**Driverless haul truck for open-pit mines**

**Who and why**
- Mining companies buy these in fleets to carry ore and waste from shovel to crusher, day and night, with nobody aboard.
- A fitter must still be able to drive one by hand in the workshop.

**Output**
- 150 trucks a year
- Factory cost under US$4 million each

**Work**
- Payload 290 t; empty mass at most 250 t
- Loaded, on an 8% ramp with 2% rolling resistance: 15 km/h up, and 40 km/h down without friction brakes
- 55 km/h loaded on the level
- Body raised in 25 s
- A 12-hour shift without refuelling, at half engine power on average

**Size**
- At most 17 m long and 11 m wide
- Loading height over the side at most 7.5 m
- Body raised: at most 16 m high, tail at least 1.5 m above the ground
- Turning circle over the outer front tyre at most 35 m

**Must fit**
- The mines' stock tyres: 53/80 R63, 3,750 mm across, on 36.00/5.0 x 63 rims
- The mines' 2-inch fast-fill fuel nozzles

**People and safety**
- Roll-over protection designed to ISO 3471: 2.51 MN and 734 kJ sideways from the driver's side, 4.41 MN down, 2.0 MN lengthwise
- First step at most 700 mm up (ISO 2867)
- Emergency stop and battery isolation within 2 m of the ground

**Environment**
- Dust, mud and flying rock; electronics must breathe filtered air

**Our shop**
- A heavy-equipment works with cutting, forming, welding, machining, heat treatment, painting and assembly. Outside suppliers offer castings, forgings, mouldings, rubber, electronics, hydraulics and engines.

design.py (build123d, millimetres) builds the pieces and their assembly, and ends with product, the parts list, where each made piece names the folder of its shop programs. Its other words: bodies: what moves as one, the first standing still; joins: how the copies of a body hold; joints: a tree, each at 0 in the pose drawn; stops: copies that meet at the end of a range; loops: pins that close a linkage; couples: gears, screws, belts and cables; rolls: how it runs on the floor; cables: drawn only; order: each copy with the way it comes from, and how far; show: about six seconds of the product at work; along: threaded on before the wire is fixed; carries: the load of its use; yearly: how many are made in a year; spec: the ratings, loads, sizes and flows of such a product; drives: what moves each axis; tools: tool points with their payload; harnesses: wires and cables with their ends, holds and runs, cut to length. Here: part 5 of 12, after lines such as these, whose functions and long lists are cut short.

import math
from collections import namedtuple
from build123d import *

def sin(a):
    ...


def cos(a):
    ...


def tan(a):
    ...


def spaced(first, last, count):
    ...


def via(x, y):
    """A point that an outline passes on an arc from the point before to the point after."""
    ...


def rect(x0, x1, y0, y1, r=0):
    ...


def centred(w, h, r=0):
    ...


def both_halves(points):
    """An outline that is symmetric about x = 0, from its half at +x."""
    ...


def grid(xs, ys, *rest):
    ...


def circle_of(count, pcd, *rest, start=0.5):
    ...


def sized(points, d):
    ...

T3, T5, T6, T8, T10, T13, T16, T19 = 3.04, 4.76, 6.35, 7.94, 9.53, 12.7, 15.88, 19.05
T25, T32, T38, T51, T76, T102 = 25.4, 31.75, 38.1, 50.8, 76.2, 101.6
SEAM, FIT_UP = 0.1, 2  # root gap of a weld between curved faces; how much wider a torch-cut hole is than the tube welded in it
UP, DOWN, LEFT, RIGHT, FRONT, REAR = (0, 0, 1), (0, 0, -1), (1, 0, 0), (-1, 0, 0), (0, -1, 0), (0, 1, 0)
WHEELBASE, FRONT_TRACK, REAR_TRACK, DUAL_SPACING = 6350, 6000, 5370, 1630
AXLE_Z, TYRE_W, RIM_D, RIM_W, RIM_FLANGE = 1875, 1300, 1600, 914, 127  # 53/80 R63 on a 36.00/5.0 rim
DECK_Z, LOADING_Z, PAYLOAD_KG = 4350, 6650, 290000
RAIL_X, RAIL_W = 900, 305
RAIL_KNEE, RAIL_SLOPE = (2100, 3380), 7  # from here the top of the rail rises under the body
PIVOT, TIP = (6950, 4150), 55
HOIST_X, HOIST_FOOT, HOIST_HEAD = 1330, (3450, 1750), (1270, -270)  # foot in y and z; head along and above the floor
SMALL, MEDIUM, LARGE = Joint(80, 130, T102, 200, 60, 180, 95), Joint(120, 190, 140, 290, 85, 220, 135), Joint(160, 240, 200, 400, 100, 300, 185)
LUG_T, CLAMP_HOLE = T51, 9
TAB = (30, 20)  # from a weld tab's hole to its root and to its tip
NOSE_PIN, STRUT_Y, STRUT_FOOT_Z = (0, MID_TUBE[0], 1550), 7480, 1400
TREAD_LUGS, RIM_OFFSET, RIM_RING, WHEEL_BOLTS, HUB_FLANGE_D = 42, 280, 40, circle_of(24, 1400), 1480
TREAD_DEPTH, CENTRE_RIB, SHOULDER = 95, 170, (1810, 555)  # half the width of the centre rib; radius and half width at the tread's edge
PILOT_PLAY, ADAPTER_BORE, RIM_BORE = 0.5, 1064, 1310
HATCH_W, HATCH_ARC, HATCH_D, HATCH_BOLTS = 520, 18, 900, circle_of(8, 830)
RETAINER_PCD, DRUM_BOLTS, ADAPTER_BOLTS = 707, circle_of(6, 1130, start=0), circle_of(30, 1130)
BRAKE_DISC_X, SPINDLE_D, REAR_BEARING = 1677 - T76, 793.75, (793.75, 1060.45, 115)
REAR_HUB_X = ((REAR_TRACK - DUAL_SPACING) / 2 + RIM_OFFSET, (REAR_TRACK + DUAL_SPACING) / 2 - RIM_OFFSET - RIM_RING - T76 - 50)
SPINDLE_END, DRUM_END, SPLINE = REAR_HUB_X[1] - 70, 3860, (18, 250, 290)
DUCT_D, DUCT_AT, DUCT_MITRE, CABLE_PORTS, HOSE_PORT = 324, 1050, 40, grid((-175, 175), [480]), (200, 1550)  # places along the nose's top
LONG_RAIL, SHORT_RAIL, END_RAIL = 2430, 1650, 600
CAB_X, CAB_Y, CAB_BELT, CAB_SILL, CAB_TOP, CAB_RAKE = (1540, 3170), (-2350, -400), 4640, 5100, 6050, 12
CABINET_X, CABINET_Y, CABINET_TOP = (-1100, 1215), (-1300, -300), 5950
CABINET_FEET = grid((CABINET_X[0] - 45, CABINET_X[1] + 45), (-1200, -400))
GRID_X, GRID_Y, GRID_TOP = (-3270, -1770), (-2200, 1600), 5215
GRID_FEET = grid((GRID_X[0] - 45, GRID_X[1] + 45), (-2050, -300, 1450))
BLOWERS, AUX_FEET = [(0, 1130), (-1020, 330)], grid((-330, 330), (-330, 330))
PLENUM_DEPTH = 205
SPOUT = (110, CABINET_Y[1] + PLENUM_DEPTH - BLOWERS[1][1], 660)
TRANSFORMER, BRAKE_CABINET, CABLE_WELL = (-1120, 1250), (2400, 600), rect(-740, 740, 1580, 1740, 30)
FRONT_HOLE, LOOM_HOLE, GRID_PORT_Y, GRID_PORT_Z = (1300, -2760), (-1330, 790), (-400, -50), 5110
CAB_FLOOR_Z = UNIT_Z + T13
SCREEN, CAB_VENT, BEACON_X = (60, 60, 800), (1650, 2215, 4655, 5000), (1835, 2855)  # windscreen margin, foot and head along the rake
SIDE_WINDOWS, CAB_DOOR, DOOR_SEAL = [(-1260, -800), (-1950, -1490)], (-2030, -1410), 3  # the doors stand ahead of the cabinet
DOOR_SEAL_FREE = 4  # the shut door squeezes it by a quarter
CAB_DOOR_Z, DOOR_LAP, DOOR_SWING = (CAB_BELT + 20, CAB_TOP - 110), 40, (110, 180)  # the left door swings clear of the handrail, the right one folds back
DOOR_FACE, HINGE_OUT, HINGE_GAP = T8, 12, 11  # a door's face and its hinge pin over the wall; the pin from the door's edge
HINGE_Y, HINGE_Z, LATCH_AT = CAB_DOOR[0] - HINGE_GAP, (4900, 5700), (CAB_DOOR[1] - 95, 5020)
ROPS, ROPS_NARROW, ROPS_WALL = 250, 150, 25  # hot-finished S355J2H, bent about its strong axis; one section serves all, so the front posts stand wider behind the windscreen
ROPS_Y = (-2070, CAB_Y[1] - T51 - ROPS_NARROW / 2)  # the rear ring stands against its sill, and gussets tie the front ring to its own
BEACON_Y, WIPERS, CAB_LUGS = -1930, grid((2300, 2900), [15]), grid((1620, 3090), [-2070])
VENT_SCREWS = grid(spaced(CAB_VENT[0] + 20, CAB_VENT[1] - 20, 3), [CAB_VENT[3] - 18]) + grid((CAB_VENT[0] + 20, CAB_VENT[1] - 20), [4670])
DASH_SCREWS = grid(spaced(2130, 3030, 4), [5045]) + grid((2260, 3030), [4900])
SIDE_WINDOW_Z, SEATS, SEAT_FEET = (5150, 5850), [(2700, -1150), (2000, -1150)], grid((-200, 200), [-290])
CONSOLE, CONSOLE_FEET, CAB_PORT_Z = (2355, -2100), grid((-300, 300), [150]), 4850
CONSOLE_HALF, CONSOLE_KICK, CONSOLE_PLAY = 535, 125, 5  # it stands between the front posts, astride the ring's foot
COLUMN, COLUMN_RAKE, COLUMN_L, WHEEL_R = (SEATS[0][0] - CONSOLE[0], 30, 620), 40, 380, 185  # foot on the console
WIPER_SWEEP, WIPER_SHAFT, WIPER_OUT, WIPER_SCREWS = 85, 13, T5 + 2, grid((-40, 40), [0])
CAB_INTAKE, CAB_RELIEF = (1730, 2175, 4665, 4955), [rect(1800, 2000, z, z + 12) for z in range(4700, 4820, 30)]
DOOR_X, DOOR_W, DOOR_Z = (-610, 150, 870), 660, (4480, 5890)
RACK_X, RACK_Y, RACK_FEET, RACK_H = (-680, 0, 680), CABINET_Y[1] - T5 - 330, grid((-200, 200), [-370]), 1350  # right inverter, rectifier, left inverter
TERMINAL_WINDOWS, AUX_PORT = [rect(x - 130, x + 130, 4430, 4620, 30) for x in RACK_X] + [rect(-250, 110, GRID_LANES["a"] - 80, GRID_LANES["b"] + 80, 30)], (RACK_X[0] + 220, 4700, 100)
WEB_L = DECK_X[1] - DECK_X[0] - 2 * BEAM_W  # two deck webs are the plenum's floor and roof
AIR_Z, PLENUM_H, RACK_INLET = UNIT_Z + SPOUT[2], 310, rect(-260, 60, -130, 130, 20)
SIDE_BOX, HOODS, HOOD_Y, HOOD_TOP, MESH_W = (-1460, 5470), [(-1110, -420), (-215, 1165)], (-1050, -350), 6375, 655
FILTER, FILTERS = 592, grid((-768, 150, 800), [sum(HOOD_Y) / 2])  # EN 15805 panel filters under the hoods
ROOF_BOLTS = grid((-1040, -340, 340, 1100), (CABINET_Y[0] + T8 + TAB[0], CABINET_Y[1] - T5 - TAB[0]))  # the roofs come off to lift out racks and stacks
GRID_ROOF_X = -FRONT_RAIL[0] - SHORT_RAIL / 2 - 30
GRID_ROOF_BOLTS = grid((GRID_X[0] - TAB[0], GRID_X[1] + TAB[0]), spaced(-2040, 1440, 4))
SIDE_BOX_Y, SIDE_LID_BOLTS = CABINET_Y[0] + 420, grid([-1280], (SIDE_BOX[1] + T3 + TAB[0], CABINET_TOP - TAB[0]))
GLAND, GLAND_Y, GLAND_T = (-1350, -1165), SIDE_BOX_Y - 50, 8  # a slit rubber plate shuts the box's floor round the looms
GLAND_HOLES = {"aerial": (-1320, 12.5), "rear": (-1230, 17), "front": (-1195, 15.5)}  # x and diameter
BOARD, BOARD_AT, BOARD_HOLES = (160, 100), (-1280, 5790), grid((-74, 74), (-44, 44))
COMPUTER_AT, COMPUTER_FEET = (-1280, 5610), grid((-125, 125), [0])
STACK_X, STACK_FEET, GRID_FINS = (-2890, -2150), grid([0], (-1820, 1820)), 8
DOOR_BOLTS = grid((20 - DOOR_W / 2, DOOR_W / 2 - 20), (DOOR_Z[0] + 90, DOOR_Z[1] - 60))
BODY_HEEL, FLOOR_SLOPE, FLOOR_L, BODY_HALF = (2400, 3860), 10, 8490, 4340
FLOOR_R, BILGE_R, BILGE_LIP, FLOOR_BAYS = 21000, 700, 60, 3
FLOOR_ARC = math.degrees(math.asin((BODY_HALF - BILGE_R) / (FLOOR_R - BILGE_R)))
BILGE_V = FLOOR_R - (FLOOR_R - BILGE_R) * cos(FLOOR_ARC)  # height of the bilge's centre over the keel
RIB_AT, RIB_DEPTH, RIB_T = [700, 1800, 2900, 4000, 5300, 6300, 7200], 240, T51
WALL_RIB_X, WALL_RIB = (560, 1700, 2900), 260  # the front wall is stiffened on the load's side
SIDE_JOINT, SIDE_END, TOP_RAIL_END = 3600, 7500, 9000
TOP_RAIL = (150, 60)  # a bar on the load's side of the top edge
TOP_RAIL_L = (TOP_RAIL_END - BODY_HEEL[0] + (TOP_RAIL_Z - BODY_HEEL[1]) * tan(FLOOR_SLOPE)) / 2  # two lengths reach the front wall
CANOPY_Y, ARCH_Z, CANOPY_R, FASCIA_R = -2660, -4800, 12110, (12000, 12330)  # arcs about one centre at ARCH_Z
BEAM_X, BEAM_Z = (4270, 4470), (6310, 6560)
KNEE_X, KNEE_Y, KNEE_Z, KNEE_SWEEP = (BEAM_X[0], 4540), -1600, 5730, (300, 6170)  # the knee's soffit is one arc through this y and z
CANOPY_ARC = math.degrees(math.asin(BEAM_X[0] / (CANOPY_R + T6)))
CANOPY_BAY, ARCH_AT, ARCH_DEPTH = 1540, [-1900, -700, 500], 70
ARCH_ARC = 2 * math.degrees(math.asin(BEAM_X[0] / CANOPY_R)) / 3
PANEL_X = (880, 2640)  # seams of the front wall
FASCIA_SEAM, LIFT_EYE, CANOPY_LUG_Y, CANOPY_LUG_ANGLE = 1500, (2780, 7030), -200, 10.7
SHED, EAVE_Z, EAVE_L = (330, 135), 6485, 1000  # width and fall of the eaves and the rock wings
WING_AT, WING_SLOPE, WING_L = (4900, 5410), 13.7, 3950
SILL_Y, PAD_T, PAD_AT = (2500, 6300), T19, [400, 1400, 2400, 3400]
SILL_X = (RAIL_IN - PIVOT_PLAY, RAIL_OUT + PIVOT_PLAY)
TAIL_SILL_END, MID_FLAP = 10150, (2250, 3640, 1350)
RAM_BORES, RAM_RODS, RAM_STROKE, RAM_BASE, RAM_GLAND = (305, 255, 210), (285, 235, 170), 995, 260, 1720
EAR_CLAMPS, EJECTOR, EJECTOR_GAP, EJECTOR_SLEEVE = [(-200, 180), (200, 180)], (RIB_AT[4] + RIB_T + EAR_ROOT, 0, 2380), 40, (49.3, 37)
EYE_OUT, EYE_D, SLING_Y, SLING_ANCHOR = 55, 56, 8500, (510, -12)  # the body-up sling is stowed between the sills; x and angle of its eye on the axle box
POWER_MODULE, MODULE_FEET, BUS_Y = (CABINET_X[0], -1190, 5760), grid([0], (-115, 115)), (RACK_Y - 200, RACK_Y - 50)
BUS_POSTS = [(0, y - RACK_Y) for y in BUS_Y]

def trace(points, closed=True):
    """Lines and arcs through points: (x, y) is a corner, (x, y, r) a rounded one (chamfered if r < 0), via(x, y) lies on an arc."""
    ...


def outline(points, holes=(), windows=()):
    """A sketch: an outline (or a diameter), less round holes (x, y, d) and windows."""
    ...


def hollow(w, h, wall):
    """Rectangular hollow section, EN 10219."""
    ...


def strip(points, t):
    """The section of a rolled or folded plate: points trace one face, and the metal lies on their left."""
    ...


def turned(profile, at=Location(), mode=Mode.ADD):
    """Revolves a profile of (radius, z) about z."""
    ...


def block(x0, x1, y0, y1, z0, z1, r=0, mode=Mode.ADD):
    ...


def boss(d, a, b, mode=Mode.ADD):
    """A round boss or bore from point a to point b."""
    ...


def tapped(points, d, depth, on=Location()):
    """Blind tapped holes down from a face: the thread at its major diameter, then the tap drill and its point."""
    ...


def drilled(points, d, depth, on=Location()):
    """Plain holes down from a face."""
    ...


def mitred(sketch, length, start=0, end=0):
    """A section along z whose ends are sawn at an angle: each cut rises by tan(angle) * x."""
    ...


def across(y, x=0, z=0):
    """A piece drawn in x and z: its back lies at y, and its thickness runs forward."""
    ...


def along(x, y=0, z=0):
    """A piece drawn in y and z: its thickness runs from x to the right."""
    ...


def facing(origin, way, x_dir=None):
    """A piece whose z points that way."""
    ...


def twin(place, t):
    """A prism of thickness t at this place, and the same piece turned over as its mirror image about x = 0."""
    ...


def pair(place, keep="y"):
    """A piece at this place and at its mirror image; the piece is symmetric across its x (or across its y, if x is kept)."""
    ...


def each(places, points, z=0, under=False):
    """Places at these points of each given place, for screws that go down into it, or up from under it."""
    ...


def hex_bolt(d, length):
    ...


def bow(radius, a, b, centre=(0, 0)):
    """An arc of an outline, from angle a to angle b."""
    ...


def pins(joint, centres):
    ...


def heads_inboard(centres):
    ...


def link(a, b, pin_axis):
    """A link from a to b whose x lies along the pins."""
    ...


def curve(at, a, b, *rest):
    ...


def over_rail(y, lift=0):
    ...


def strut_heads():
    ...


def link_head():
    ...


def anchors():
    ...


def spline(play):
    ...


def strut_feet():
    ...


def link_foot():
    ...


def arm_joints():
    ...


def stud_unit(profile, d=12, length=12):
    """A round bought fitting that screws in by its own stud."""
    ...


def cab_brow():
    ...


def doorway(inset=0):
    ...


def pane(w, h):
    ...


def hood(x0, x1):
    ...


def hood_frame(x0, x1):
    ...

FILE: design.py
def make_cab_gusset():
    with BuildPart() as piece:
        extrude(outline(rect(CAB_Y[0] + T51, ROPS_Y[0] - ROPS_NARROW / 2, CAB_FLOOR_Z, CAB_BELT)), T51)
    return piece.part


def make_seat():
    with BuildPart() as piece:
        block(-240, 240, -330, 240, 0, 18, 20)
        block(-170, 170, -170, 170, 18, 400, 40)
        extrude(along(-250) * outline([(-250, 400, 30), (260, 400, 30), (380, 1250, 40), (270, 1260, 40), (170, 530, 40), (-250, 540, 50)]), 500)
        drilled(SEAT_FEET, 13, 18, Pos(0, 0, 18))
    return piece.part


def column(out=0):
    return facing(COLUMN, (0, cos(COLUMN_RAKE), sin(COLUMN_RAKE))) * Pos(0, 0, out)


def make_steering_wheel():
    with BuildPart() as piece:
        # For driving by hand in the workshop: its sensor commands the steering valve over CAN 2. It turns without end stops.
        turned([(0, -119), (11.9, -119), (11.9, 0), (50, 0), (50, 60, -10), (0, 60)])
        for x, y in circle_of(3, 2 * WHEEL_R, start=0.75):
            boss(20, (x / 6, y / 6, 32), (x, y, 32))
        turned(rect(WHEEL_R - 15, WHEEL_R + 15, 14, 50, -7))
    return piece.part


def make_console():
    with BuildPart() as piece:
        block(-400, 400, -100, 190, 0, 18, 20)
        side = [(-130, 10), (CONSOLE_KICK, 10), (CONSOLE_KICK, 290, 30), (60, 350), (60, 560, 30), (110, 640, 30), (40, 830, 30), (-130, 790, 20)]
        extrude(along(-CONSOLE_HALF) * outline(side), 2 * CONSOLE_HALF)
        extrude(along(-CONSOLE_HALF, ROPS_Y[0] - CONSOLE[1]) * outline(centred(ROPS_NARROW + 2 * CONSOLE_PLAY, 2 * (ROPS + CONSOLE_PLAY))), 2 * CONSOLE_HALF, mode=Mode.SUBTRACT)
        turned([(0, 0), (35, 0), (35, COLUMN_L), (12, COLUMN_L), (12, COLUMN_L - 120), (0, COLUMN_L - 120)], column())
        (x0, x1, z0, z1), wall = CAB_INTAKE, across(CAB_Y[0] - CONSOLE[1], -CONSOLE[0], -CAB_FLOOR_Z)
        extrude(wall * outline(rect(x0 - 12, x1 + 12, z0 - 12, z1 + 12)), -190)  # gasketed filter box
        extrude(wall * outline(rect(*CAB_INTAKE, 20)), -178, mode=Mode.SUBTRACT)
        extrude(wall * outline(rect(CONSOLE[0] - CONSOLE_HALF + 20, x1, z0, z1, 20)), -270, mode=Mode.SUBTRACT)
        block(20 - CONSOLE_HALF, CONSOLE_HALF - 20, -110, -20, 500, 740, mode=Mode.SUBTRACT)
        for x in spaced(-420, 420, 5):  # demisting slots
            block(x - 90, x + 90, -90, -70, 740, 830, mode=Mode.SUBTRACT)
        drilled(grid(spaced(-460, -240, 3), [0]), 70, 50, facing((0, 60, 490), REAR))  # face vents
        drilled(CONSOLE_FEET, 13, 18, Pos(0, 0, 18))
    return piece.part


def make_cab_side():
    with BuildPart() as piece:
        shape = [(CAB_Y[0], CAB_BELT), (CAB_Y[1], CAB_BELT), (CAB_Y[1], CAB_TOP), (cab_brow(), CAB_TOP), (CAB_Y[0], CAB_SILL)]
        extrude(outline(shape, windows=[rect(*SIDE_WINDOWS[0], *SIDE_WINDOW_Z, 50), doorway(DOOR_LAP)]), T8)
    return piece.part


def make_cab_front():
    with BuildPart() as piece:
        extrude(outline(rect(*CAB_X, CAB_BELT - 10, CAB_SILL), sized(VENT_SCREWS + DASH_SCREWS, 8), [rect(*CAB_INTAKE, 20)]), T5)
    return piece.part


def make_windscreen_frame():
    with BuildPart() as piece:
        margin, foot, head = SCREEN
        extrude(outline(rect(*CAB_X, 0, (CAB_TOP - CAB_SILL) / cos(CAB_RAKE) - 2), sized(WIPERS, WIPER_SHAFT + 2) + [(x + u, v, 9) for x, v in WIPERS for u, _ in WIPER_SCREWS], [rect(CAB_X[0] + margin, CAB_X[1] - margin, foot, head, 50)]), T5)
    return piece.part


def make_cab_back():
    with BuildPart() as piece:
        extrude(outline(rect(*CAB_X, CAB_BELT - 10, CAB_TOP), [(CONSOLE[0], CAB_PORT_Z, 40)], [rect(*(sum(CAB_X) / 2 + y - sum(SIDE_WINDOWS[0]) / 2 for y in SIDE_WINDOWS[0]), *SIDE_WINDOW_Z, 50), *CAB_RELIEF]), T5)
    return piece.part


def make_cab_vent():
    with BuildPart() as piece:
        x0, x1, z0, z1 = CAB_VENT
        extrude(outline(rect(x0, x1, z0 - 125, z1, 20), sized(VENT_SCREWS, 9), [rect(x, x + 150, z, z + 22) for x in spaced(x0 + 40, x1 - 190, 3) for z in spaced(z0 - 85, z1 - 60, 9)]), T13)
    return piece.part


def make_cab_roof():
    with BuildPart() as piece:
        extrude(outline(rect(CAB_X[0] - 10, CAB_X[1] + 10, cab_brow() - 110, CAB_Y[1] + 20, 20), grid(BEACON_X, [BEACON_Y], 12)), T13)
    return piece.part


def make_cab_visor():
    with BuildPart() as piece:
        extrude(outline(rect(*CAB_X, CAB_TOP - 90, CAB_TOP)), T5)
    return piece.part


def make_roof_shield():
    with BuildPart() as piece:
        z = CAB_TOP + T13
        extrude(strip([(3070, z), (3070, z + 130, 70), (1850, z + 130, 70), (1850, z)], T6), 1300)
    return piece.part


def make_cab_door():
    y, z = LATCH_AT
    with BuildPart() as piece:
        extrude(outline(doorway(), windows=[rect(*SIDE_WINDOWS[1], *SIDE_WINDOW_Z, 50), rect(y - 115, y + 30, z - 20, z + 20, 8)]), T5)
    return piece.part


def make_cab_door_seal():
    with BuildPart() as piece:
        extrude(outline(doorway(5), windows=[doorway(DOOR_LAP - 10)]), DOOR_SEAL_FREE)
    return piece.part


def make_door_hinge():
    with BuildPart() as piece:
        for y in (-30.1, 55):
            extrude(across(y) * outline([(-10, 0), (10, 0), *bow(10, 0, 180, (0, HINGE_OUT))]), 24.9)
        boss(12, (0, -55, HINGE_OUT), (0, 55, HINGE_OUT))
    return piece.part


def make_door_hinge_leaf():
    with BuildPart() as piece:
        block(0, 55, -30, 30, DOOR_FACE, DOOR_FACE + 6)
        boss(20, (0, -30, HINGE_OUT), (0, 30, HINGE_OUT))
        boss(12.1, (0, -30, HINGE_OUT), (0, 30, HINGE_OUT), Mode.SUBTRACT)
    return piece.part


def make_door_handle_case():
    with BuildPart() as piece:
        extrude(Pos(0, 0, DOOR_FACE) * outline(rect(-128, 42, -32, 32, 12), [(0, 0, 24.2)]), 4)
        turned([(12.1, DOOR_FACE), (30, DOOR_FACE), (30, 30, -5), (12.1, 30), (12.1, 25.1), (18.1, 25.1), (18.1, 14.9), (12.1, 14.9)])
    return piece.part


def make_door_handle():
    # The inside lever's long end turns behind the cab's side.
    with BuildPart() as piece:
        turned([(0, -T8), (12, -T8), (12, 15), (18, 15), (18, 25), (12, 25), (12, 50), (0, 50)])
        block(-130, 16, -14, 14, 50, 64, 10)
        extrude(along(-60, 0, -T8) * outline(both_halves([(15, -6), (15, -2), (5, 0)])), 140)  # its ramps draw the door onto the seal
    return piece.part


def make_door_latch():
    with BuildPart() as piece:
        block(-85, -35, -32, 32, 0, 22, 6)
        block(-60, 85, -12, 12, 22, 36, 8)
    return piece.part


def make_windscreen():
    return pane(CAB_X[1] - CAB_X[0] - 2 * SCREEN[0], SCREEN[2] - SCREEN[1])


def make_windscreen_seal():
    with BuildPart() as piece:
        w, h = CAB_X[1] - CAB_X[0] - 2 * SCREEN[0] + 40, SCREEN[2] - SCREEN[1] + 40
        extrude(outline(centred(w + 28, h + 28, 84), windows=[centred(w, h, 70)]), 10)
    return piece.part


def make_side_glass():
    return pane(SIDE_WINDOWS[1][1] - SIDE_WINDOWS[1][0], SIDE_WINDOW_Z[1] - SIDE_WINDOW_Z[0])


def make_wiper_motor():
    with BuildPart() as piece:
        block(-52, 52, -9, 9, -30, 0, 6)
        boss(80, (0, -10, -22), (0, -10, -58))
        boss(48, (0, -30, -48), (130, -30, -48))
        drilled([(0, 0)], WIPER_SHAFT + 0.2, 45)
        tapped(WIPER_SCREWS, 8, 16)
    return piece.part


def make_wiper_shaft():
    with BuildPart() as piece:
        boss(WIPER_SHAFT, (0, 0, -45), (0, 0, WIPER_OUT))
        tapped([(0, 0)], 8, 14, Pos(0, 0, WIPER_OUT))
    return piece.part

def make_wiper():
        # Its screw draws it onto the serrated end of the motor's shaft.
    with BuildPart() as piece:
        stud_unit([(11, 0), (11, 30), (0, 30)], 8, 12)
        extrude(Pos(0, 0, 14) * outline([(10, -12), (10, 10), (-250, 105), (-520, 125), (-520, 105), (-255, 85)]), 14)
    return piece.part


def make_red_beacon():
    with BuildPart() as piece:
        stud_unit([(30, 0), (30, 25), (46, 30), (46, 120, 40), (0, 120)])
    return piece.part


def make_amber_beacon():
    return make_red_beacon()


def make_cabinet_floor():
    with BuildPart() as piece:
        extrude(outline(rect(CABINET_X[0] - 90, CABINET_X[1] + 90, *CABINET_Y), sized(CABINET_FEET, 26) + [(x + u, RACK_Y + v, 12) for x in RACK_X for u, v in RACK_FEET]), T13)
    return piece.part


def make_cabinet_side():
    with BuildPart() as piece:
        extrude(outline(rect(CABINET_Y[0] + T8, CABINET_Y[1] - T5, CAB_FLOOR_Z, CABINET_TOP), [(POWER_MODULE[1] + u, POWER_MODULE[2] + v, 8) for u, v in MODULE_FEET]), T8)
    return piece.part


def make_cabinet_back():
    with BuildPart() as piece:
        extrude(outline(rect(*CABINET_X, CAB_FLOOR_Z, CABINET_TOP), [AUX_PORT], TERMINAL_WINDOWS + [[(x + u, AIR_Z + v, r) for u, v, r in RACK_INLET] for x in RACK_X]), T5)
    return piece.part


def make_cabinet_plenum():
    with BuildPart() as piece:
        x0, x1, y0, y1 = CABINET_X[0] + 7, CABINET_X[0] + WEB_L - 7, CABINET_Y[1], CABINET_Y[1] + PLENUM_DEPTH
        extrude(strip([(x1, y0), (x1, y1, 30), (x0, y1, 30), (x0, y0)], T3), PLENUM_H)
        drilled([(BLOWERS[1][0] + SPOUT[0], 0)], 280, T3, facing((0, y1, PLENUM_H / 2), REAR))
    return piece.part


def make_cabinet_front():
    with BuildPart() as piece:
        extrude(outline(rect(*CABINET_X, CAB_FLOOR_Z, CABINET_TOP), [(x + u, z, 8) for x in DOOR_X for u, z in DOOR_BOLTS], [rect(x - DOOR_W / 2 + 40, x + DOOR_W / 2 - 40, DOOR_Z[0] + 40, DOOR_Z[1] - 40, 20) for x in DOOR_X]), T8)
    return piece.part


def make_inverter():
    return rack(6)


def make_rectifier():
    return rack(3)


def make_link_busbar():
    with BuildPart() as piece:
        extrude(outline(centred(2 * RACK_X[2] + 80, 100, 10), grid(RACK_X, [0], 13)), T8)
    return piece.part


def make_cabinet_roof():
    with BuildPart() as piece:
        half = FILTER / 2 - 25
        extrude(outline(rect(SIDE_BOX[0], CABINET_X[1] + 10, CABINET_Y[0] - 15, CABINET_Y[1]), sized(ROOF_BOLTS, 13), [rect(x - half, x + half, y - half, y + half, 30) for x, y in FILTERS]), T5)
    return piece.part


def make_hood_filter():
    with BuildPart() as piece:
        extrude(outline(centred(FILTER + 18, FILTER + 18)), 60)
        extrude(Pos(0, 0, 50) * outline(centred(FILTER - 30, FILTER - 30)), 10, mode=Mode.SUBTRACT)
    return piece.part


def make_small_hood():
    return hood(*HOODS[0])


def make_large_hood():
    return hood(*HOODS[1])


def make_small_hood_frame():
    return hood_frame(*HOODS[0])


def make_large_hood_frame():
    return hood_frame(*HOODS[1])


def make_hood_mesh():
    cells = [(x, z) for k, z in enumerate(range(CABINET_TOP + 95, HOOD_TOP - 50, 30)) for x in range(-280 + 40 * (k % 2), 300, 80)]
    with BuildPart() as piece:
        extrude(outline(rect(-MESH_W / 2, MESH_W / 2, CABINET_TOP + 50, HOOD_TOP - 20), windows=[[(x - 31, z), (x, z - 23), (x + 31, z), (x, z + 23)] for x, z in cells]), T3)
    return piece.part


def make_controller_box():
    with BuildPart() as piece:
        x, z = SIDE_BOX
        extrude(strip([(x, CABINET_TOP), (x, z, 30), (CABINET_X[0], z)], T3), SIDE_BOX_Y - CABINET_Y[0])
        block(*GLAND, z - 1, z + 5, SIDE_BOX_Y - GLAND_Y - 25, SIDE_BOX_Y - GLAND_Y + 30, mode=Mode.SUBTRACT)
    return piece.part


def make_gland_plate():
    with BuildPart() as piece:
        slits = []
        for x, d in GLAND_HOLES.values():
            lip = math.degrees(math.asin(1 / d))
            slits += [(x - 0.5, -50), *bow(d / 2, 270 - lip, lip - 90, (x, 0)), (x + 0.5, -50)]
        extrude(outline([(GLAND[0] - 20, -50), *slits, (GLAND[1] + 20, -50), (GLAND[1] + 20, 45), (GLAND[0] - 20, 45)]), GLAND_T)
    return piece.part


def make_controller_back():
    with BuildPart() as piece:
        holes = [(BOARD_AT[0] + u, BOARD_AT[1] + v, 3) for u, v in BOARD_HOLES] + [(COMPUTER_AT[0] + u, COMPUTER_AT[1] + v, 8) for u, v in COMPUTER_FEET]
        extrude(outline(rect(SIDE_BOX[0], CABINET_X[0], SIDE_BOX[1], CABINET_TOP), holes), T8)
    return piece.part


def make_weld_tab():
    with BuildPart() as piece:
        extrude(outline(rect(-25, 25, -TAB[0], TAB[1]), [(0, 0, 12)]), T13)
    return piece.part


def make_cabinet_door():
    with BuildPart() as piece:
        extrude(outline(rect(-DOOR_W / 2, DOOR_W / 2, *DOOR_Z, 12), sized(DOOR_BOLTS, 9)), T8)
    return piece.part


def make_standoff():
    with BuildPart() as piece:
        extrude(outline(circle_of(6, 6.3)), 10)
        boss(3, (0, 0, 0), (0, 0, -6))
        tapped([(0, 0)], 3, 6, Pos(0, 0, 10))
    return piece.part


def make_stop_board():
    # Watches the computer's heartbeat and the stop button, and drops the inverters' enable
    with BuildPart() as piece:
        extrude(outline(centred(*BOARD), sized(BOARD_HOLES, 3.2)), 1.6)
    return piece.part


def make_board_screw():
    with BuildPart() as piece:
        turned([(0, -6), (1.5, -6), (1.5, 0), (2.8, 0), (2.8, 1.1), (1.6, 2.4), (0, 2.4)])
    return piece.part


def make_autonomy_computer():
    with BuildPart() as piece:
        block(-140, 140, -45, 45, 0, 10, 8)
        block(-105, 105, -45, 45, 10, 80, 8)
        drilled(COMPUTER_FEET, 9, 10, Pos(0, 0, 10))
    return piece.part


def make_bolt_m8x20():
    return hex_bolt(8, 20)


def make_power_module():
    with BuildPart() as piece:
        block(-70, 70, -130, 130, 0, 10, 8)
        block(-70, 70, -100, 100, 10, 60, 8)
        drilled(MODULE_FEET, 9, 10, Pos(0, 0, 10))
    return piece.part


def rack(modules):
    with BuildPart() as piece:
        block(-300, 300, -410, 330, 0, 18)
        block(-300, 300, -300, 330, 18, RACK_H)
        add([Solid.make_box(520, 30, 1080 / modules - 25, Plane((-260, -330, z))) for z in spaced(200, 1280, modules + 1)[:-1]])
        for x, y in BUS_POSTS:
            boss(60, (x, y, RACK_H), (x, y, RACK_H + 25))
        tapped(BUS_POSTS, 12, 25, Pos(0, 0, RACK_H + 25))
        drilled(RACK_FEET, 13, 18, Pos(0, 0, 18))
        block(-270, 270, 110, 310, AIR_Z - CAB_FLOOR_Z - PLENUM_H / 2, RACK_H, mode=Mode.SUBTRACT)  # air duct; its fins are not drawn
        extrude(across(330, 0, AIR_Z - CAB_FLOOR_Z) * outline(RACK_INLET), 30, mode=Mode.SUBTRACT)
    return piece.part


def aux_base():
    extrude(outline(centred(760, 760, 40), sized(AUX_FEET, 26)), T13)


def make_grid_floor():
    with BuildPart() as piece:
        extrude(outline(rect(GRID_X[0] - 90, GRID_X[1] + 90, *GRID_Y), sized(GRID_FEET, 26) + [(x, sum(GRID_Y) / 2 + v, 12) for x in STACK_X for _, v in STACK_FEET]), T13)
    return piece.part


def make_grid_side():
    with BuildPart() as piece:
        louvres = [rect(y, y + 800, z, z + 45, 15) for y in spaced(GRID_Y[0] + 150, GRID_Y[1] - 950, 4) for z in spaced(4520, 4980, 7)]
        extrude(outline(rect(GRID_Y[0] + T5, GRID_Y[1] - T5, CAB_FLOOR_Z, GRID_TOP - T5), grid(GRID_PORT_Y, [GRID_PORT_Z], 130), louvres), T5)
    return piece.part


def make_grid_stack():
    with BuildPart() as piece:
        block(-340, 340, -1880, 1880, 0, 18)
        block(-340, 340, -1760, 1760, 18, 630)
        for s in (1, -1):
            add([Solid.make_box(30, 120, 600, Plane((x - 15, s * 1820 - 60, 18))) for x in spaced(-315, 315, GRID_FINS)])
            for z in (290, 560):
                boss(40, (-330, s * 1775, z), (330, s * 1775, z))
        block(-100, 100, -190, -10, 630, 770, 10)  # terminal box
        for x, y in STACK_FEET:  # slots take up the stack's length and its growth when hot
            extrude(Pos(x, y) * outline(bow(6.5, 0, 180, (0, 6)) + bow(6.5, 180, 360, (0, -6))), 18, mode=Mode.SUBTRACT)
    return piece.part


def make_grid_end():
    with BuildPart() as piece:
        extrude(outline(rect(*GRID_X, CAB_FLOOR_Z, GRID_TOP - T5), windows=[rect(x - 335, x + 335, 4450, 5015) for x in STACK_X]), T5)
    return piece.part


def make_grid_roof():
    with BuildPart() as piece:
        extrude(strip([(GRID_Y[1] - 20, GRID_TOP), (GRID_Y[0] - 50, GRID_TOP, 45), (GRID_Y[0] - 50, GRID_TOP - 130)], T5), SHORT_RAIL + 60)
        for x, y in GRID_ROOF_BOLTS:
            boss(13, (y, GRID_TOP - 10, x - GRID_ROOF_X), (y, GRID_TOP + 1, x - GRID_ROOF_X), Mode.SUBTRACT)
    return piece.part


def make_bolt_m24x50():
    return hex_bolt(24, 50)


def make_blower():
    # Air comes in round the motor. It leaves by the spout, to the cabinet or the transformer, and down the pedestal where the deck is open to the motors' duct.
    with BuildPart() as piece:
        x, _, z = SPOUT
        aux_base()
        turned([(0, -T38), (DUCT_D / 2, -T38), (DUCT_D / 2, T13), (200, T13), (200, 430), (400, 430, -30), (400, 860, -30), (210, 860), (210, 1300, -30), (0, 1300)])
        boss(300, (x, 0, z), SPOUT)
        boss(740, (0, 0, 470), (0, 0, 830), Mode.SUBTRACT)
        drilled(circle_of(10, 580), 130, 30, Pos(0, 0, 860))
        boss(280, (x, 0, z), SPOUT, Mode.SUBTRACT)
        boss(DUCT_D - 12, (0, 0, -T38), (0, 0, 470), Mode.SUBTRACT)
    return piece.part


def make_transformer():
    with BuildPart() as piece:
        aux_base()
        block(-280, 280, -360, 360, T13, 900, 30)
        add([Solid.make_box(620, 20, 650, Plane((-310, y - 10, 150))) for y in spaced(-240, 240, 7)])
        inlet = Vector(BLOWERS[0][0] + SPOUT[1], BLOWERS[0][1] - SPOUT[0], SPOUT[2]) - Vector(TRANSFORMER)
        boss(300, (270, inlet.Y, inlet.Z), tuple(inlet))
        boss(110, (-320, inlet.Y, inlet.Z), tuple(inlet), Mode.SUBTRACT)
    return piece.part


def make_brake_cabinet():
    with BuildPart() as piece:
        aux_base()
        block(-550, 550, -280, 280, T13, 1250, 20)
        block(550, 560, -230, 230, 80, 1180)
    return piece.part


def make_controller_lid():
    with BuildPart() as piece:
        extrude(outline(rect(SIDE_BOX[0], CABINET_X[0] + 15, SIDE_BOX[1], CABINET_TOP, 5), sized(SIDE_LID_BOLTS, 13)), T5)
    return piece.part


# ---------------------------------------------------------------- wheels

def wheels(*tracks):
    return [p for y, x, turned_over in tracks for p in pair(along(x, y, AXLE_Z) * Rot(180 * turned_over, 0, 0))]


def make_hatch_door():
    # Shuts the axle box, so that its air has to leave through the motors.
    with BuildPart() as piece:
        extrude(outline(HATCH_D, sized(HATCH_BOLTS, 18)), T16)
    return piece.part


def make_rim():
    with BuildPart() as piece:
        seat, half, lip = RIM_D / 2, RIM_W / 2, RIM_D / 2 + RIM_FLANGE
        flange = [(seat, half), (lip - 12, half), (lip, half + 12), (lip, half + 70), (lip - 35, half + 70), (lip - 45, half + 40), (seat + 20, half + 40), (seat + 20, half + 75), (seat - 15, half + 75), (seat - 15, half + 95), (seat - 35, half + 95)]
        pilot, back, face = HUB_FLANGE_D / 2 + PILOT_PLAY, RIM_OFFSET, RIM_OFFSET + RIM_RING  # a register on each side centres the rim on the hub's flange
        mount = [(seat - 35, face + 15), (pilot, face + 15, -3), (pilot, face), (RIM_BORE / 2, face), (RIM_BORE / 2, back), (pilot, back), (pilot, back - 15, -3), (seat - 35, back - 15)]
        turned(flange + mount + [(r, -z, *more) for r, z, *more in flange[::-1]])
        drilled(WHEEL_BOLTS, 39, RIM_RING, Pos(0, 0, RIM_OFFSET + RIM_RING))
    return piece.part


def make_tyre():
    with BuildPart() as piece:
        seat, half, wide, (edge, out) = RIM_D / 2, RIM_W / 2, TYRE_W / 2, SHOULDER
        # The carcass is drawn as a chain of cones round a square air chamber
        liner = [(1690, half - 130), (seat, half - 130)]
        wall = [(seat, half), (seat + RIM_FLANGE + 5, half), (1050, 560), (1260, wide), (1580, wide), (edge - 35, out + 20), (edge, out)]
        crown = [(AXLE_Z - 44, 480), (AXLE_Z - 18, 345), (AXLE_Z, CENTRE_RIB), (AXLE_Z - 60, CENTRE_RIB), (AXLE_Z - 60, CENTRE_RIB - 16), (AXLE_Z, CENTRE_RIB - 16)]
        turned(liner + wall + crown + [(r, -z) for r, z in (liner + wall + crown)[::-1]])
        # One pitch of the tread, drawn round the tyre and across it: a curved groove that widens to the shoulder, a pocket in the block, a sipe in the rib.
        groove = outline([(-135, CENTRE_RIB - 8), via(-30, 340), (10, out - 30), (10, wide + 20), (85, wide + 20), (85, out - 30), via(42, 330), (-90, CENTRE_RIB - 8)])
        pocket = Pos(-105, 420) * Rot(0, 0, -12) * outline(centred(26, 90))
        sipe = outline([(-6, 8 - CENTRE_RIB), (34, -55), (-46, 55), (-6, CENTRE_RIB - 8), (6, CENTRE_RIB - 8), (-34, 55), (46, -55), (6, 8 - CENTRE_RIB)])
        groove, pocket, sipe = (Solid.extrude((along(AXLE_Z - depth) * shape).face(), (2 * depth, 0, 0)) for shape, depth in ((groove, TREAD_DEPTH + 45), (pocket, 65), (sipe, 40)))
        pitches = [[Rot(180 * side, 0, 0) * Rot(0, 0, 360 * (k + side / 2 + 0.25) / TREAD_LUGS) for k in range(TREAD_LUGS)] for side in (0, 1)]
        add([p * cut for p in pitches[0] + pitches[1] for cut in (groove, pocket)] + [p * sipe for p in pitches[0]], mode=Mode.SUBTRACT)
    return piece.part


def make_reducer_drum():
    # The slow stage's carrier with its planets, and the torque tube that turns the hub.
    with BuildPart() as piece:
        face, spigot, pilot = REAR_HUB_X[1], REAR_BEARING[1] / 2 - 0.2, ADAPTER_BORE / 2 - PILOT_PLAY
        lid = [(520, DRUM_END - 70), (530, DRUM_END - 70), (530, DRUM_END), (400, DRUM_END), (360, DRUM_END + 40), (150, DRUM_END + 40), (140, DRUM_END + 70), (0, DRUM_END + 70)]
        turned([(505, SPINDLE_END + 1), (spigot, SPINDLE_END + 1), (spigot, face), (600, face), (600, face + 50), (pilot, face + 50), (pilot, face + 110), (520, face + 125), *lid, (0, DRUM_END - 60), (485, DRUM_END - 60), (485, face), (505, face)])
        for x, y in circle_of(4, 490):
            boss(300, (x, y, 3520), (x, y, DRUM_END - 80))
            boss(140, (x, y, DRUM_END - 80), (x, y, DRUM_END + 55))
        for x, y in circle_of(18, 960):
            extrude(Pos(x, y, DRUM_END) * outline(circle_of(6, 42)), 15)
        drilled(DRUM_BOLTS, 26, 50, Pos(0, 0, face + 50))
        drilled(ADAPTER_BOLTS, 39, 50, Pos(0, 0, face + 50))
    return piece.part


def make_reducer_ring_gear():
    with BuildPart() as piece:
        turned([(120, SPINDLE_END + T76), (310, SPINDLE_END + T76), (310, SPINDLE_END + 110), (450, SPINDLE_END + 110), (484.8, SPINDLE_END + 200), (484.8, DRUM_END - 60.2), (396, DRUM_END - 60.2), (396, SPINDLE_END + 190), (120, SPINDLE_END + 190)])
        extrude(Pos(0, 0, SPINDLE_END) * outline(spline(0), [(0, 0, 240)]), 110)
    return piece.part


def make_reducer_sun_shaft():
    # The long input shaft, with the fast stage drawn as one disc
    with BuildPart() as piece:
        turned([(0, 1330), (90, 1330), (90, 1480), (60, 1520), (60, 3220), (395, 3220), (395, 3440), (94, 3440), (94, DRUM_END - 60.5), (0, DRUM_END - 60.5)])
        extrude(Pos(0, 0, 1330) * outline(circle_of(6, 120.2)), 120.2, mode=Mode.SUBTRACT)
    return piece.part


def make_rim_adapter():
    with BuildPart() as piece:
        extrude(outline(HUB_FLANGE_D, [(0, 0, ADAPTER_BORE), *sized(WHEEL_BOLTS, 36), *sized(ADAPTER_BOLTS, 39), *sized(DRUM_BOLTS, 45)]), T76)
    return piece.part


def make_bolt_m36x180():
    return hex_bolt(36, 180)


# ---------------------------------------------------------------- dump body

def on_body(w, v=0):
    """y and z of a point w along the floor from its heel, and v above it."""
    return (BODY_HEEL[0] + w * cos(FLOOR_SLOPE) - v * sin(FLOOR_SLOPE), BODY_HEEL[1] + w * sin(FLOOR_SLOPE) + v * cos(FLOOR_SLOPE))


def station(w):
    """A cross-section of the body, w along the floor."""
    return facing((0, *on_body(w)), (0, cos(FLOOR_SLOPE), sin(FLOOR_SLOPE)), (-1, 0, 0))


def floor_at(x, out=0):
    return (x, FLOOR_R - math.sqrt((FLOOR_R + out) ** 2 - x * x))


def bilge_at(angle, out=0):
    return (BODY_HALF - BILGE_R + (BILGE_R + out) * sin(angle), BILGE_V - (BILGE_R + out) * cos(angle))


def under_floor(y, x):
    return (y, BODY_HEEL[1] + (y - BODY_HEEL[0]) * tan(FLOOR_SLOPE) + floor_at(x)[1] / cos(FLOOR_SLOPE))


def on_wall(z, w=0):
    return (BODY_HEEL[0] - (z - BODY_HEEL[1]) * tan(FLOOR_SLOPE) + w / cos(FLOOR_SLOPE), z)


def arch_at(x, radius):
    return (x, ARCH_Z + math.sqrt(radius ** 2 - x * x))


def wall_top(x):
    return (x, (arch_at(x, CANOPY_R - SEAM)[1] - BODY_HEEL[1]) / cos(FLOOR_SLOPE))


def arc(radius, a, b):
    """An arc about the origin; angles run clockwise from the top."""
    return curve(lambda angle: (radius * sin(angle), radius * cos(angle)), a, b)


def strakes(*steps):
    return [station(k * FLOOR_L / FLOOR_BAYS) * Pos(0, FLOOR_R) * Rot(0, 0, s * FLOOR_ARC / 4) * Pos(0, -FLOOR_R) for s in steps for k in range(FLOOR_BAYS)]


def arched(y, radius, *angles):
    return [across(y, 0, ARCH_Z) * Rot(0, 0, a) * Pos(0, radius) for a in angles]


def bilge_line():
    return curve(bilge_at, FLOOR_ARC, 90) + [(BODY_HALF, BILGE_V + BILGE_LIP)]


def tail_bilge():
    """The last bilge plate: its end slants from the tail of the floor up to the end of the side."""
    bay, (_, low) = FLOOR_L / FLOOR_BAYS, bilge_at(FLOOR_ARC)
    slant = Plane((0, low, bay), (1, 0, 0), (0, FLOOR_L - SIDE_END, BILGE_V + BILGE_LIP - low))
    skin = Shell.extrude(trace(bilge_line(), closed=False), (0, 0, bay + 10)).split(slant, Keep.BOTTOM)
    skin = Shell([f for f in skin.faces() if slant.to_local_coords(f.center()).Z < 0])
    inward = skin.faces().filter_by(GeomType.PLANE)[0].normal_at().X < 0
    return Solid.thicken(skin, T16 if inward else -T16)


def sill_web(x):
    return outline([over_rail(SILL_Y[0], PAD_T), over_rail(SILL_Y[1], PAD_T), under_floor(SILL_Y[1], x), under_floor(SILL_Y[0], x)])


def below_floor(y, depth):
    return (y, under_floor(y, 0)[1] - depth)


def tail_sill_edge():
    return [over_rail(SILL_Y[1], PAD_T), (*below_floor(PIVOT[0] - 350, 220), 320), (*below_floor(PIVOT[0] + 900, 330), 2000), below_floor(TAIL_SILL_END - 270, 290)]


def tail_sill_web(x):
    return outline([*tail_sill_edge(), below_floor(TAIL_SILL_END, 40), under_floor(TAIL_SILL_END, x), under_floor(SILL_Y[1], x)])


def wall_rib_foot(x):
    return floor_at(x + T19, -T19)[1]


def make_wall_rib():
    # Stands on the floor; the outermost reaches the canopy.
    foot, top = wall_rib_foot(WALL_RIB_X[-1]), arch_at(WALL_RIB_X[-1] + T19, CANOPY_R)[1]
    with BuildPart() as piece:
        extrude(outline([on_body(0, foot), on_body(WALL_RIB, foot), on_body(WALL_RIB, 1800), on_wall(top, 80), on_wall(top)]), T19)
    return piece.part


def sling_eyes():
    """Under the left and the right tail sill; x points into the sole."""
    (y0, z0, _), (y1, z1) = tail_sill_edge()[2:]
    run = Vector(0, y1 - y0, z1 - z0).normalized()
    return [facing((s * RAIL_X, SLING_Y, z0 + (SLING_Y - y0) * run.Z / run.Y), tuple(run), (0, -run.Z, run.Y)) for s in (1, -1)]


def sling_pins():
    return each(sling_eyes(), [(18 - EYE_OUT - EYE_D / 2, 0)])


def sill_soles():
    return [Pos(s * RAIL_X, *over_rail(SILL_Y[0], PAD_T + T25)) * Rot(RAIL_SLOPE, 0, 0) * Pos(0, 0, -T25) for s in (1, -1)]


def outer_sills():
    """A sill's outer webs stand higher than its inner ones, by the curve of the floor."""
    return twin(along(SILL_X[1] - T19, 0, under_floor(0, SILL_X[1] - T19)[1] - under_floor(0, SILL_X[0])[1]), T19)


def hoist_ear(x):
    """Drawn about its pin, along and above the floor."""
    (w, v), r = HOIST_HEAD, MEDIUM.radius
    front, rear, top = RIB_AT[0] + RIB_T - w, RIB_AT[1] - w, floor_at(x)[1] - v
    with BuildPart() as piece:
        extrude(outline([(rear, 100), (rear, top), (front, top), (front, 100), (-r, 40), *bow(r, 180, 360), (r, 40)], [(0, 0, MEDIUM.pin), *sized(EAR_CLAMPS, CLAMP_HOLE)]), LUG_T)
    return piece.part


def hoist_heads():
    return [along(x, *on_body(*HOIST_HEAD)) * Rot(0, 180 * (x < 0), 0) for x in (HOIST_X, -HOIST_X)]


def hoist_feet():
    return pair(along(HOIST_X, *HOIST_FOOT))


def rams():
    return [link((x, *HOIST_FOOT), (x, *on_body(*HOIST_HEAD)), (1, 0, 0)) for x in (HOIST_X, -HOIST_X)]


def headed_pins():
    """The size and the heads' places of the nose, suspension, hoist and steering pins."""
    medium = heads_inboard(strut_heads()) + link_head() + heads_inboard(strut_feet()) + link_foot() + hoist_feet() + hoist_heads()
    return [(size, pins(size, centres)) for size, centres in ((MEDIUM, medium), (SMALL, arm_joints() + anchors()), (LARGE, [along(*NOSE_PIN)]))]

def ram_stage(k):
    """A telescopic stage: its collar runs in the bore outside it, and stops against that one's gland."""
    low, gland, top = RAM_BASE + 5 + 35 * (k - 1), RAM_GLAND + 30 * k, RAM_GLAND + 80 + 20 * k
    collar, stop, bore, rod = RAM_BORES[k - 1] / 2 - 0.1, gland - 30 - RAM_STROKE, RAM_BORES[k] / 2, RAM_RODS[k] / 2 + 0.1
    with BuildPart() as piece:
        turned([(60, low), (collar, low), (collar, stop), (RAM_RODS[k - 1] / 2, stop), (RAM_RODS[k - 1] / 2, top), (rod, top), (rod, gland), (bore, gland), (bore, low + 30), (60, low + 30)])
    return piece.part


def ejector_place(x):
    """On the left rock ejector's bolt, that far outboard of the middle between the duals."""
    return along(REAR_TRACK / 2 + x, *on_body(*EJECTOR[:2])) * Rot(0, 0, FLOOR_SLOPE)


def mid_flap_holes(*d):
    return [(x, floor_at(x)[1] - 70, *d) for x in spaced(MID_FLAP[0] + 100, MID_FLAP[1] - 100, 3)]


def make_floor_plate():
    with BuildPart() as piece:
        extrude(strip(curve(floor_at, -FLOOR_R * sin(FLOOR_ARC / 4), FLOOR_R * sin(FLOOR_ARC / 4)), T19), FLOOR_L / FLOOR_BAYS)
    return piece.part


def make_bilge_plate():
    with BuildPart() as piece:
        extrude(strip(bilge_line(), T16), FLOOR_L / FLOOR_BAYS)
    return piece.part


def make_right_tail_bilge():
    with BuildPart() as piece:
        add(tail_bilge())
    return piece.part


def make_left_tail_bilge():
    with BuildPart() as piece:
        add(tail_bilge())
        mirror(about=Plane.YZ, mode=Mode.REPLACE)
    return piece.part


def make_centre_wall_plate():
    with BuildPart() as piece:
        extrude(outline(curve(floor_at, -PANEL_X[0], PANEL_X[0]) + curve(wall_top, PANEL_X[0], -PANEL_X[0])), T13)
    return piece.part


def make_middle_wall_plate():
    with BuildPart() as piece:
        extrude(outline(curve(floor_at, *PANEL_X) + curve(wall_top, *PANEL_X[::-1])), T13)
    return piece.part


def make_outer_wall_plate():
    with BuildPart() as piece:
        low, high = ((z - BODY_HEEL[1]) / cos(FLOOR_SLOPE) for z in (KNEE_Z - 20, BEAM_Z[1]))
        ear = [(BODY_HALF, low), (KNEE_X[1], low), (KNEE_X[1], high), (KNEE_X[0], high)]
        extrude(outline(curve(floor_at, PANEL_X[1], bilge_at(FLOOR_ARC)[0]) + curve(bilge_at, FLOOR_ARC, 90)[1:] + ear + curve(wall_top, BEAM_X[0], PANEL_X[1])), T13)
    return piece.part


def make_front_side_plate():
    with BuildPart() as piece:
        joint = on_body(SIDE_JOINT, BILGE_V + BILGE_LIP)
        extrude(outline([on_body(0, BILGE_V + BILGE_LIP), joint, (joint[0], LOADING_Z), on_wall(LOADING_Z, 300), on_wall(BEAM_Z[1])]), T8)
    return piece.part


def make_rear_side_plate():
    with BuildPart() as piece:
        joint = on_body(SIDE_JOINT, BILGE_V + BILGE_LIP)
        extrude(outline([joint, on_body(SIDE_END, BILGE_V + BILGE_LIP), (TOP_RAIL_END, LOADING_Z), (joint[0], LOADING_Z)]), T8)
    return piece.part


def make_top_rail():
    with BuildPart() as piece:
        mitred(outline(centred(*TOP_RAIL, 10)), TOP_RAIL_L, FLOOR_SLOPE, FLOOR_SLOPE)
    return piece.part


def knee_line(gap=0):
    return [(KNEE_Y + gap, BEAM_Z[0]), via(*KNEE_SWEEP), on_wall(KNEE_Z, -T13 - T10)]


def make_knee_cheek():
    with BuildPart() as piece:
        extrude(outline([*knee_line(), on_wall(KNEE_Z, -T13), on_wall(BEAM_Z[1], -T13), (KNEE_Y, BEAM_Z[1])]), T10)
    return piece.part


def make_knee_cap():
    with BuildPart() as piece:
        extrude(outline(rect(*KNEE_X, *BEAM_Z)), T25)
    return piece.part


def make_knee_soffit():
    with BuildPart() as piece:
        extrude(strip(knee_line(FIT_UP), T10), KNEE_X[1] - KNEE_X[0] - 2 * T10)
    return piece.part


def make_knee_cover():
    with BuildPart() as piece:
        extrude(outline(rect(KNEE_X[0] + T10, KNEE_X[1] - T10, KNEE_Y, on_wall(BEAM_Z[1], -T13)[0])), T10)
    return piece.part


def make_canopy_beam():
    with BuildPart() as piece:
        extrude(hollow(BEAM_X[1] - BEAM_X[0], BEAM_Z[1] - BEAM_Z[0], 10), KNEE_Y - T25 - CANOPY_Y)
    return piece.part


def make_canopy_plate():
    with BuildPart() as piece:
        extrude(Pos(0, -CANOPY_R) * strip(arc(CANOPY_R, -CANOPY_ARC / 3, CANOPY_ARC / 3), T6), CANOPY_BAY)
    return piece.part


def make_outer_fascia():
    with BuildPart() as piece:
        extrude(outline(curve(arch_at, FASCIA_SEAM, BEAM_X[0] - 110, FASCIA_R[0]) + [(BEAM_X[0], BEAM_Z[0]), (BEAM_X[1], BEAM_Z[0])] + curve(arch_at, BEAM_X[1], FASCIA_SEAM, FASCIA_R[1])), T13)
    return piece.part


def make_centre_fascia():
    with BuildPart() as piece:
        extrude(outline(curve(arch_at, -FASCIA_SEAM, FASCIA_SEAM, FASCIA_R[0]) + curve(arch_at, FASCIA_SEAM, -FASCIA_SEAM, FASCIA_R[1])), T13)
    return piece.part


def make_fascia_lip():
    with BuildPart() as piece:
        extrude(Pos(0, T13 - FASCIA_R[1]) * strip(arc(FASCIA_R[1] - T13, -7.08, 7.08), T13), 90)
    return piece.part


def make_fascia_soffit():
    with BuildPart() as piece:
        extrude(Pos(0, -FASCIA_R[0]) * strip(arc(FASCIA_R[0], -6.75, 6.75), T10), 300)
    return piece.part


def make_lifting_eye():
    with BuildPart() as piece:
        extrude(outline([(0, -80), (0, 80), (-110, 60, 50), (-110, -60, 50)], [(-EYE_OUT, 0, EYE_D)]), T25)
    return piece.part


def make_canopy_arch():
    with BuildPart() as piece:
        extrude(Pos(0, -CANOPY_R) * outline(arc(CANOPY_R - ARCH_DEPTH, -ARCH_ARC / 2, ARCH_ARC / 2) + arc(CANOPY_R - SEAM, ARCH_ARC / 2, -ARCH_ARC / 2)), T19)
    return piece.part


def shed(t):
    return strip([(0, 0), (50, 0, 120), (SHED[0], -SHED[1])], t)


def eaves(back, length):
    return twin(across(CANOPY_Y + back + length, BEAM_X[1], EAVE_Z), length)


def wings(back, length):
    return twin(facing((-BODY_HALF, *WING_AT), (0, cos(WING_SLOPE), sin(WING_SLOPE)), RIGHT) * Pos(0, 0, back), length)


def make_canopy_eave():
    with BuildPart() as piece:
        extrude(shed(T8), EAVE_L)
    return piece.part


def make_eave_gusset():
    with BuildPart() as piece:
        width, fall = SHED
        extrude(outline([(0, -fall - 12), (width + 8, -fall - 12), (width + 8, T13 - fall), (50, T13), (0, T13)]), T6)
    return piece.part


def make_rock_wing():
    with BuildPart() as piece:
        # Sheds spilled rock clear of the rear tyres.
        extrude(shed(T13), WING_L)
    return piece.part


def make_sill_web():
    with BuildPart() as piece:
        extrude(sill_web(SILL_X[0]), T19)
    return piece.part


def make_tail_sill():
    with BuildPart() as piece:
        extrude(tail_sill_web(SILL_X[0]), T19)
    return piece.part


def make_sill_diaphragm():
    # Carries each rib through the sill.
    with BuildPart() as piece:
        x0, x1 = SILL_X[0] + T19, SILL_X[1] - T19
        extrude(outline(curve(floor_at, x0, x1, SEAM) + [floor_at(x1, RIB_DEPTH), floor_at(x0, RIB_DEPTH)]), RIB_T)
    return piece.part


def make_sill_sole():
    with BuildPart() as piece:
        half = (SILL_X[1] - SILL_X[0]) / 2 - T19
        extrude(outline(rect(-half, half, 0, (SILL_Y[1] - SILL_Y[0]) / cos(RAIL_SLOPE) - 30)), T25)
    return piece.part
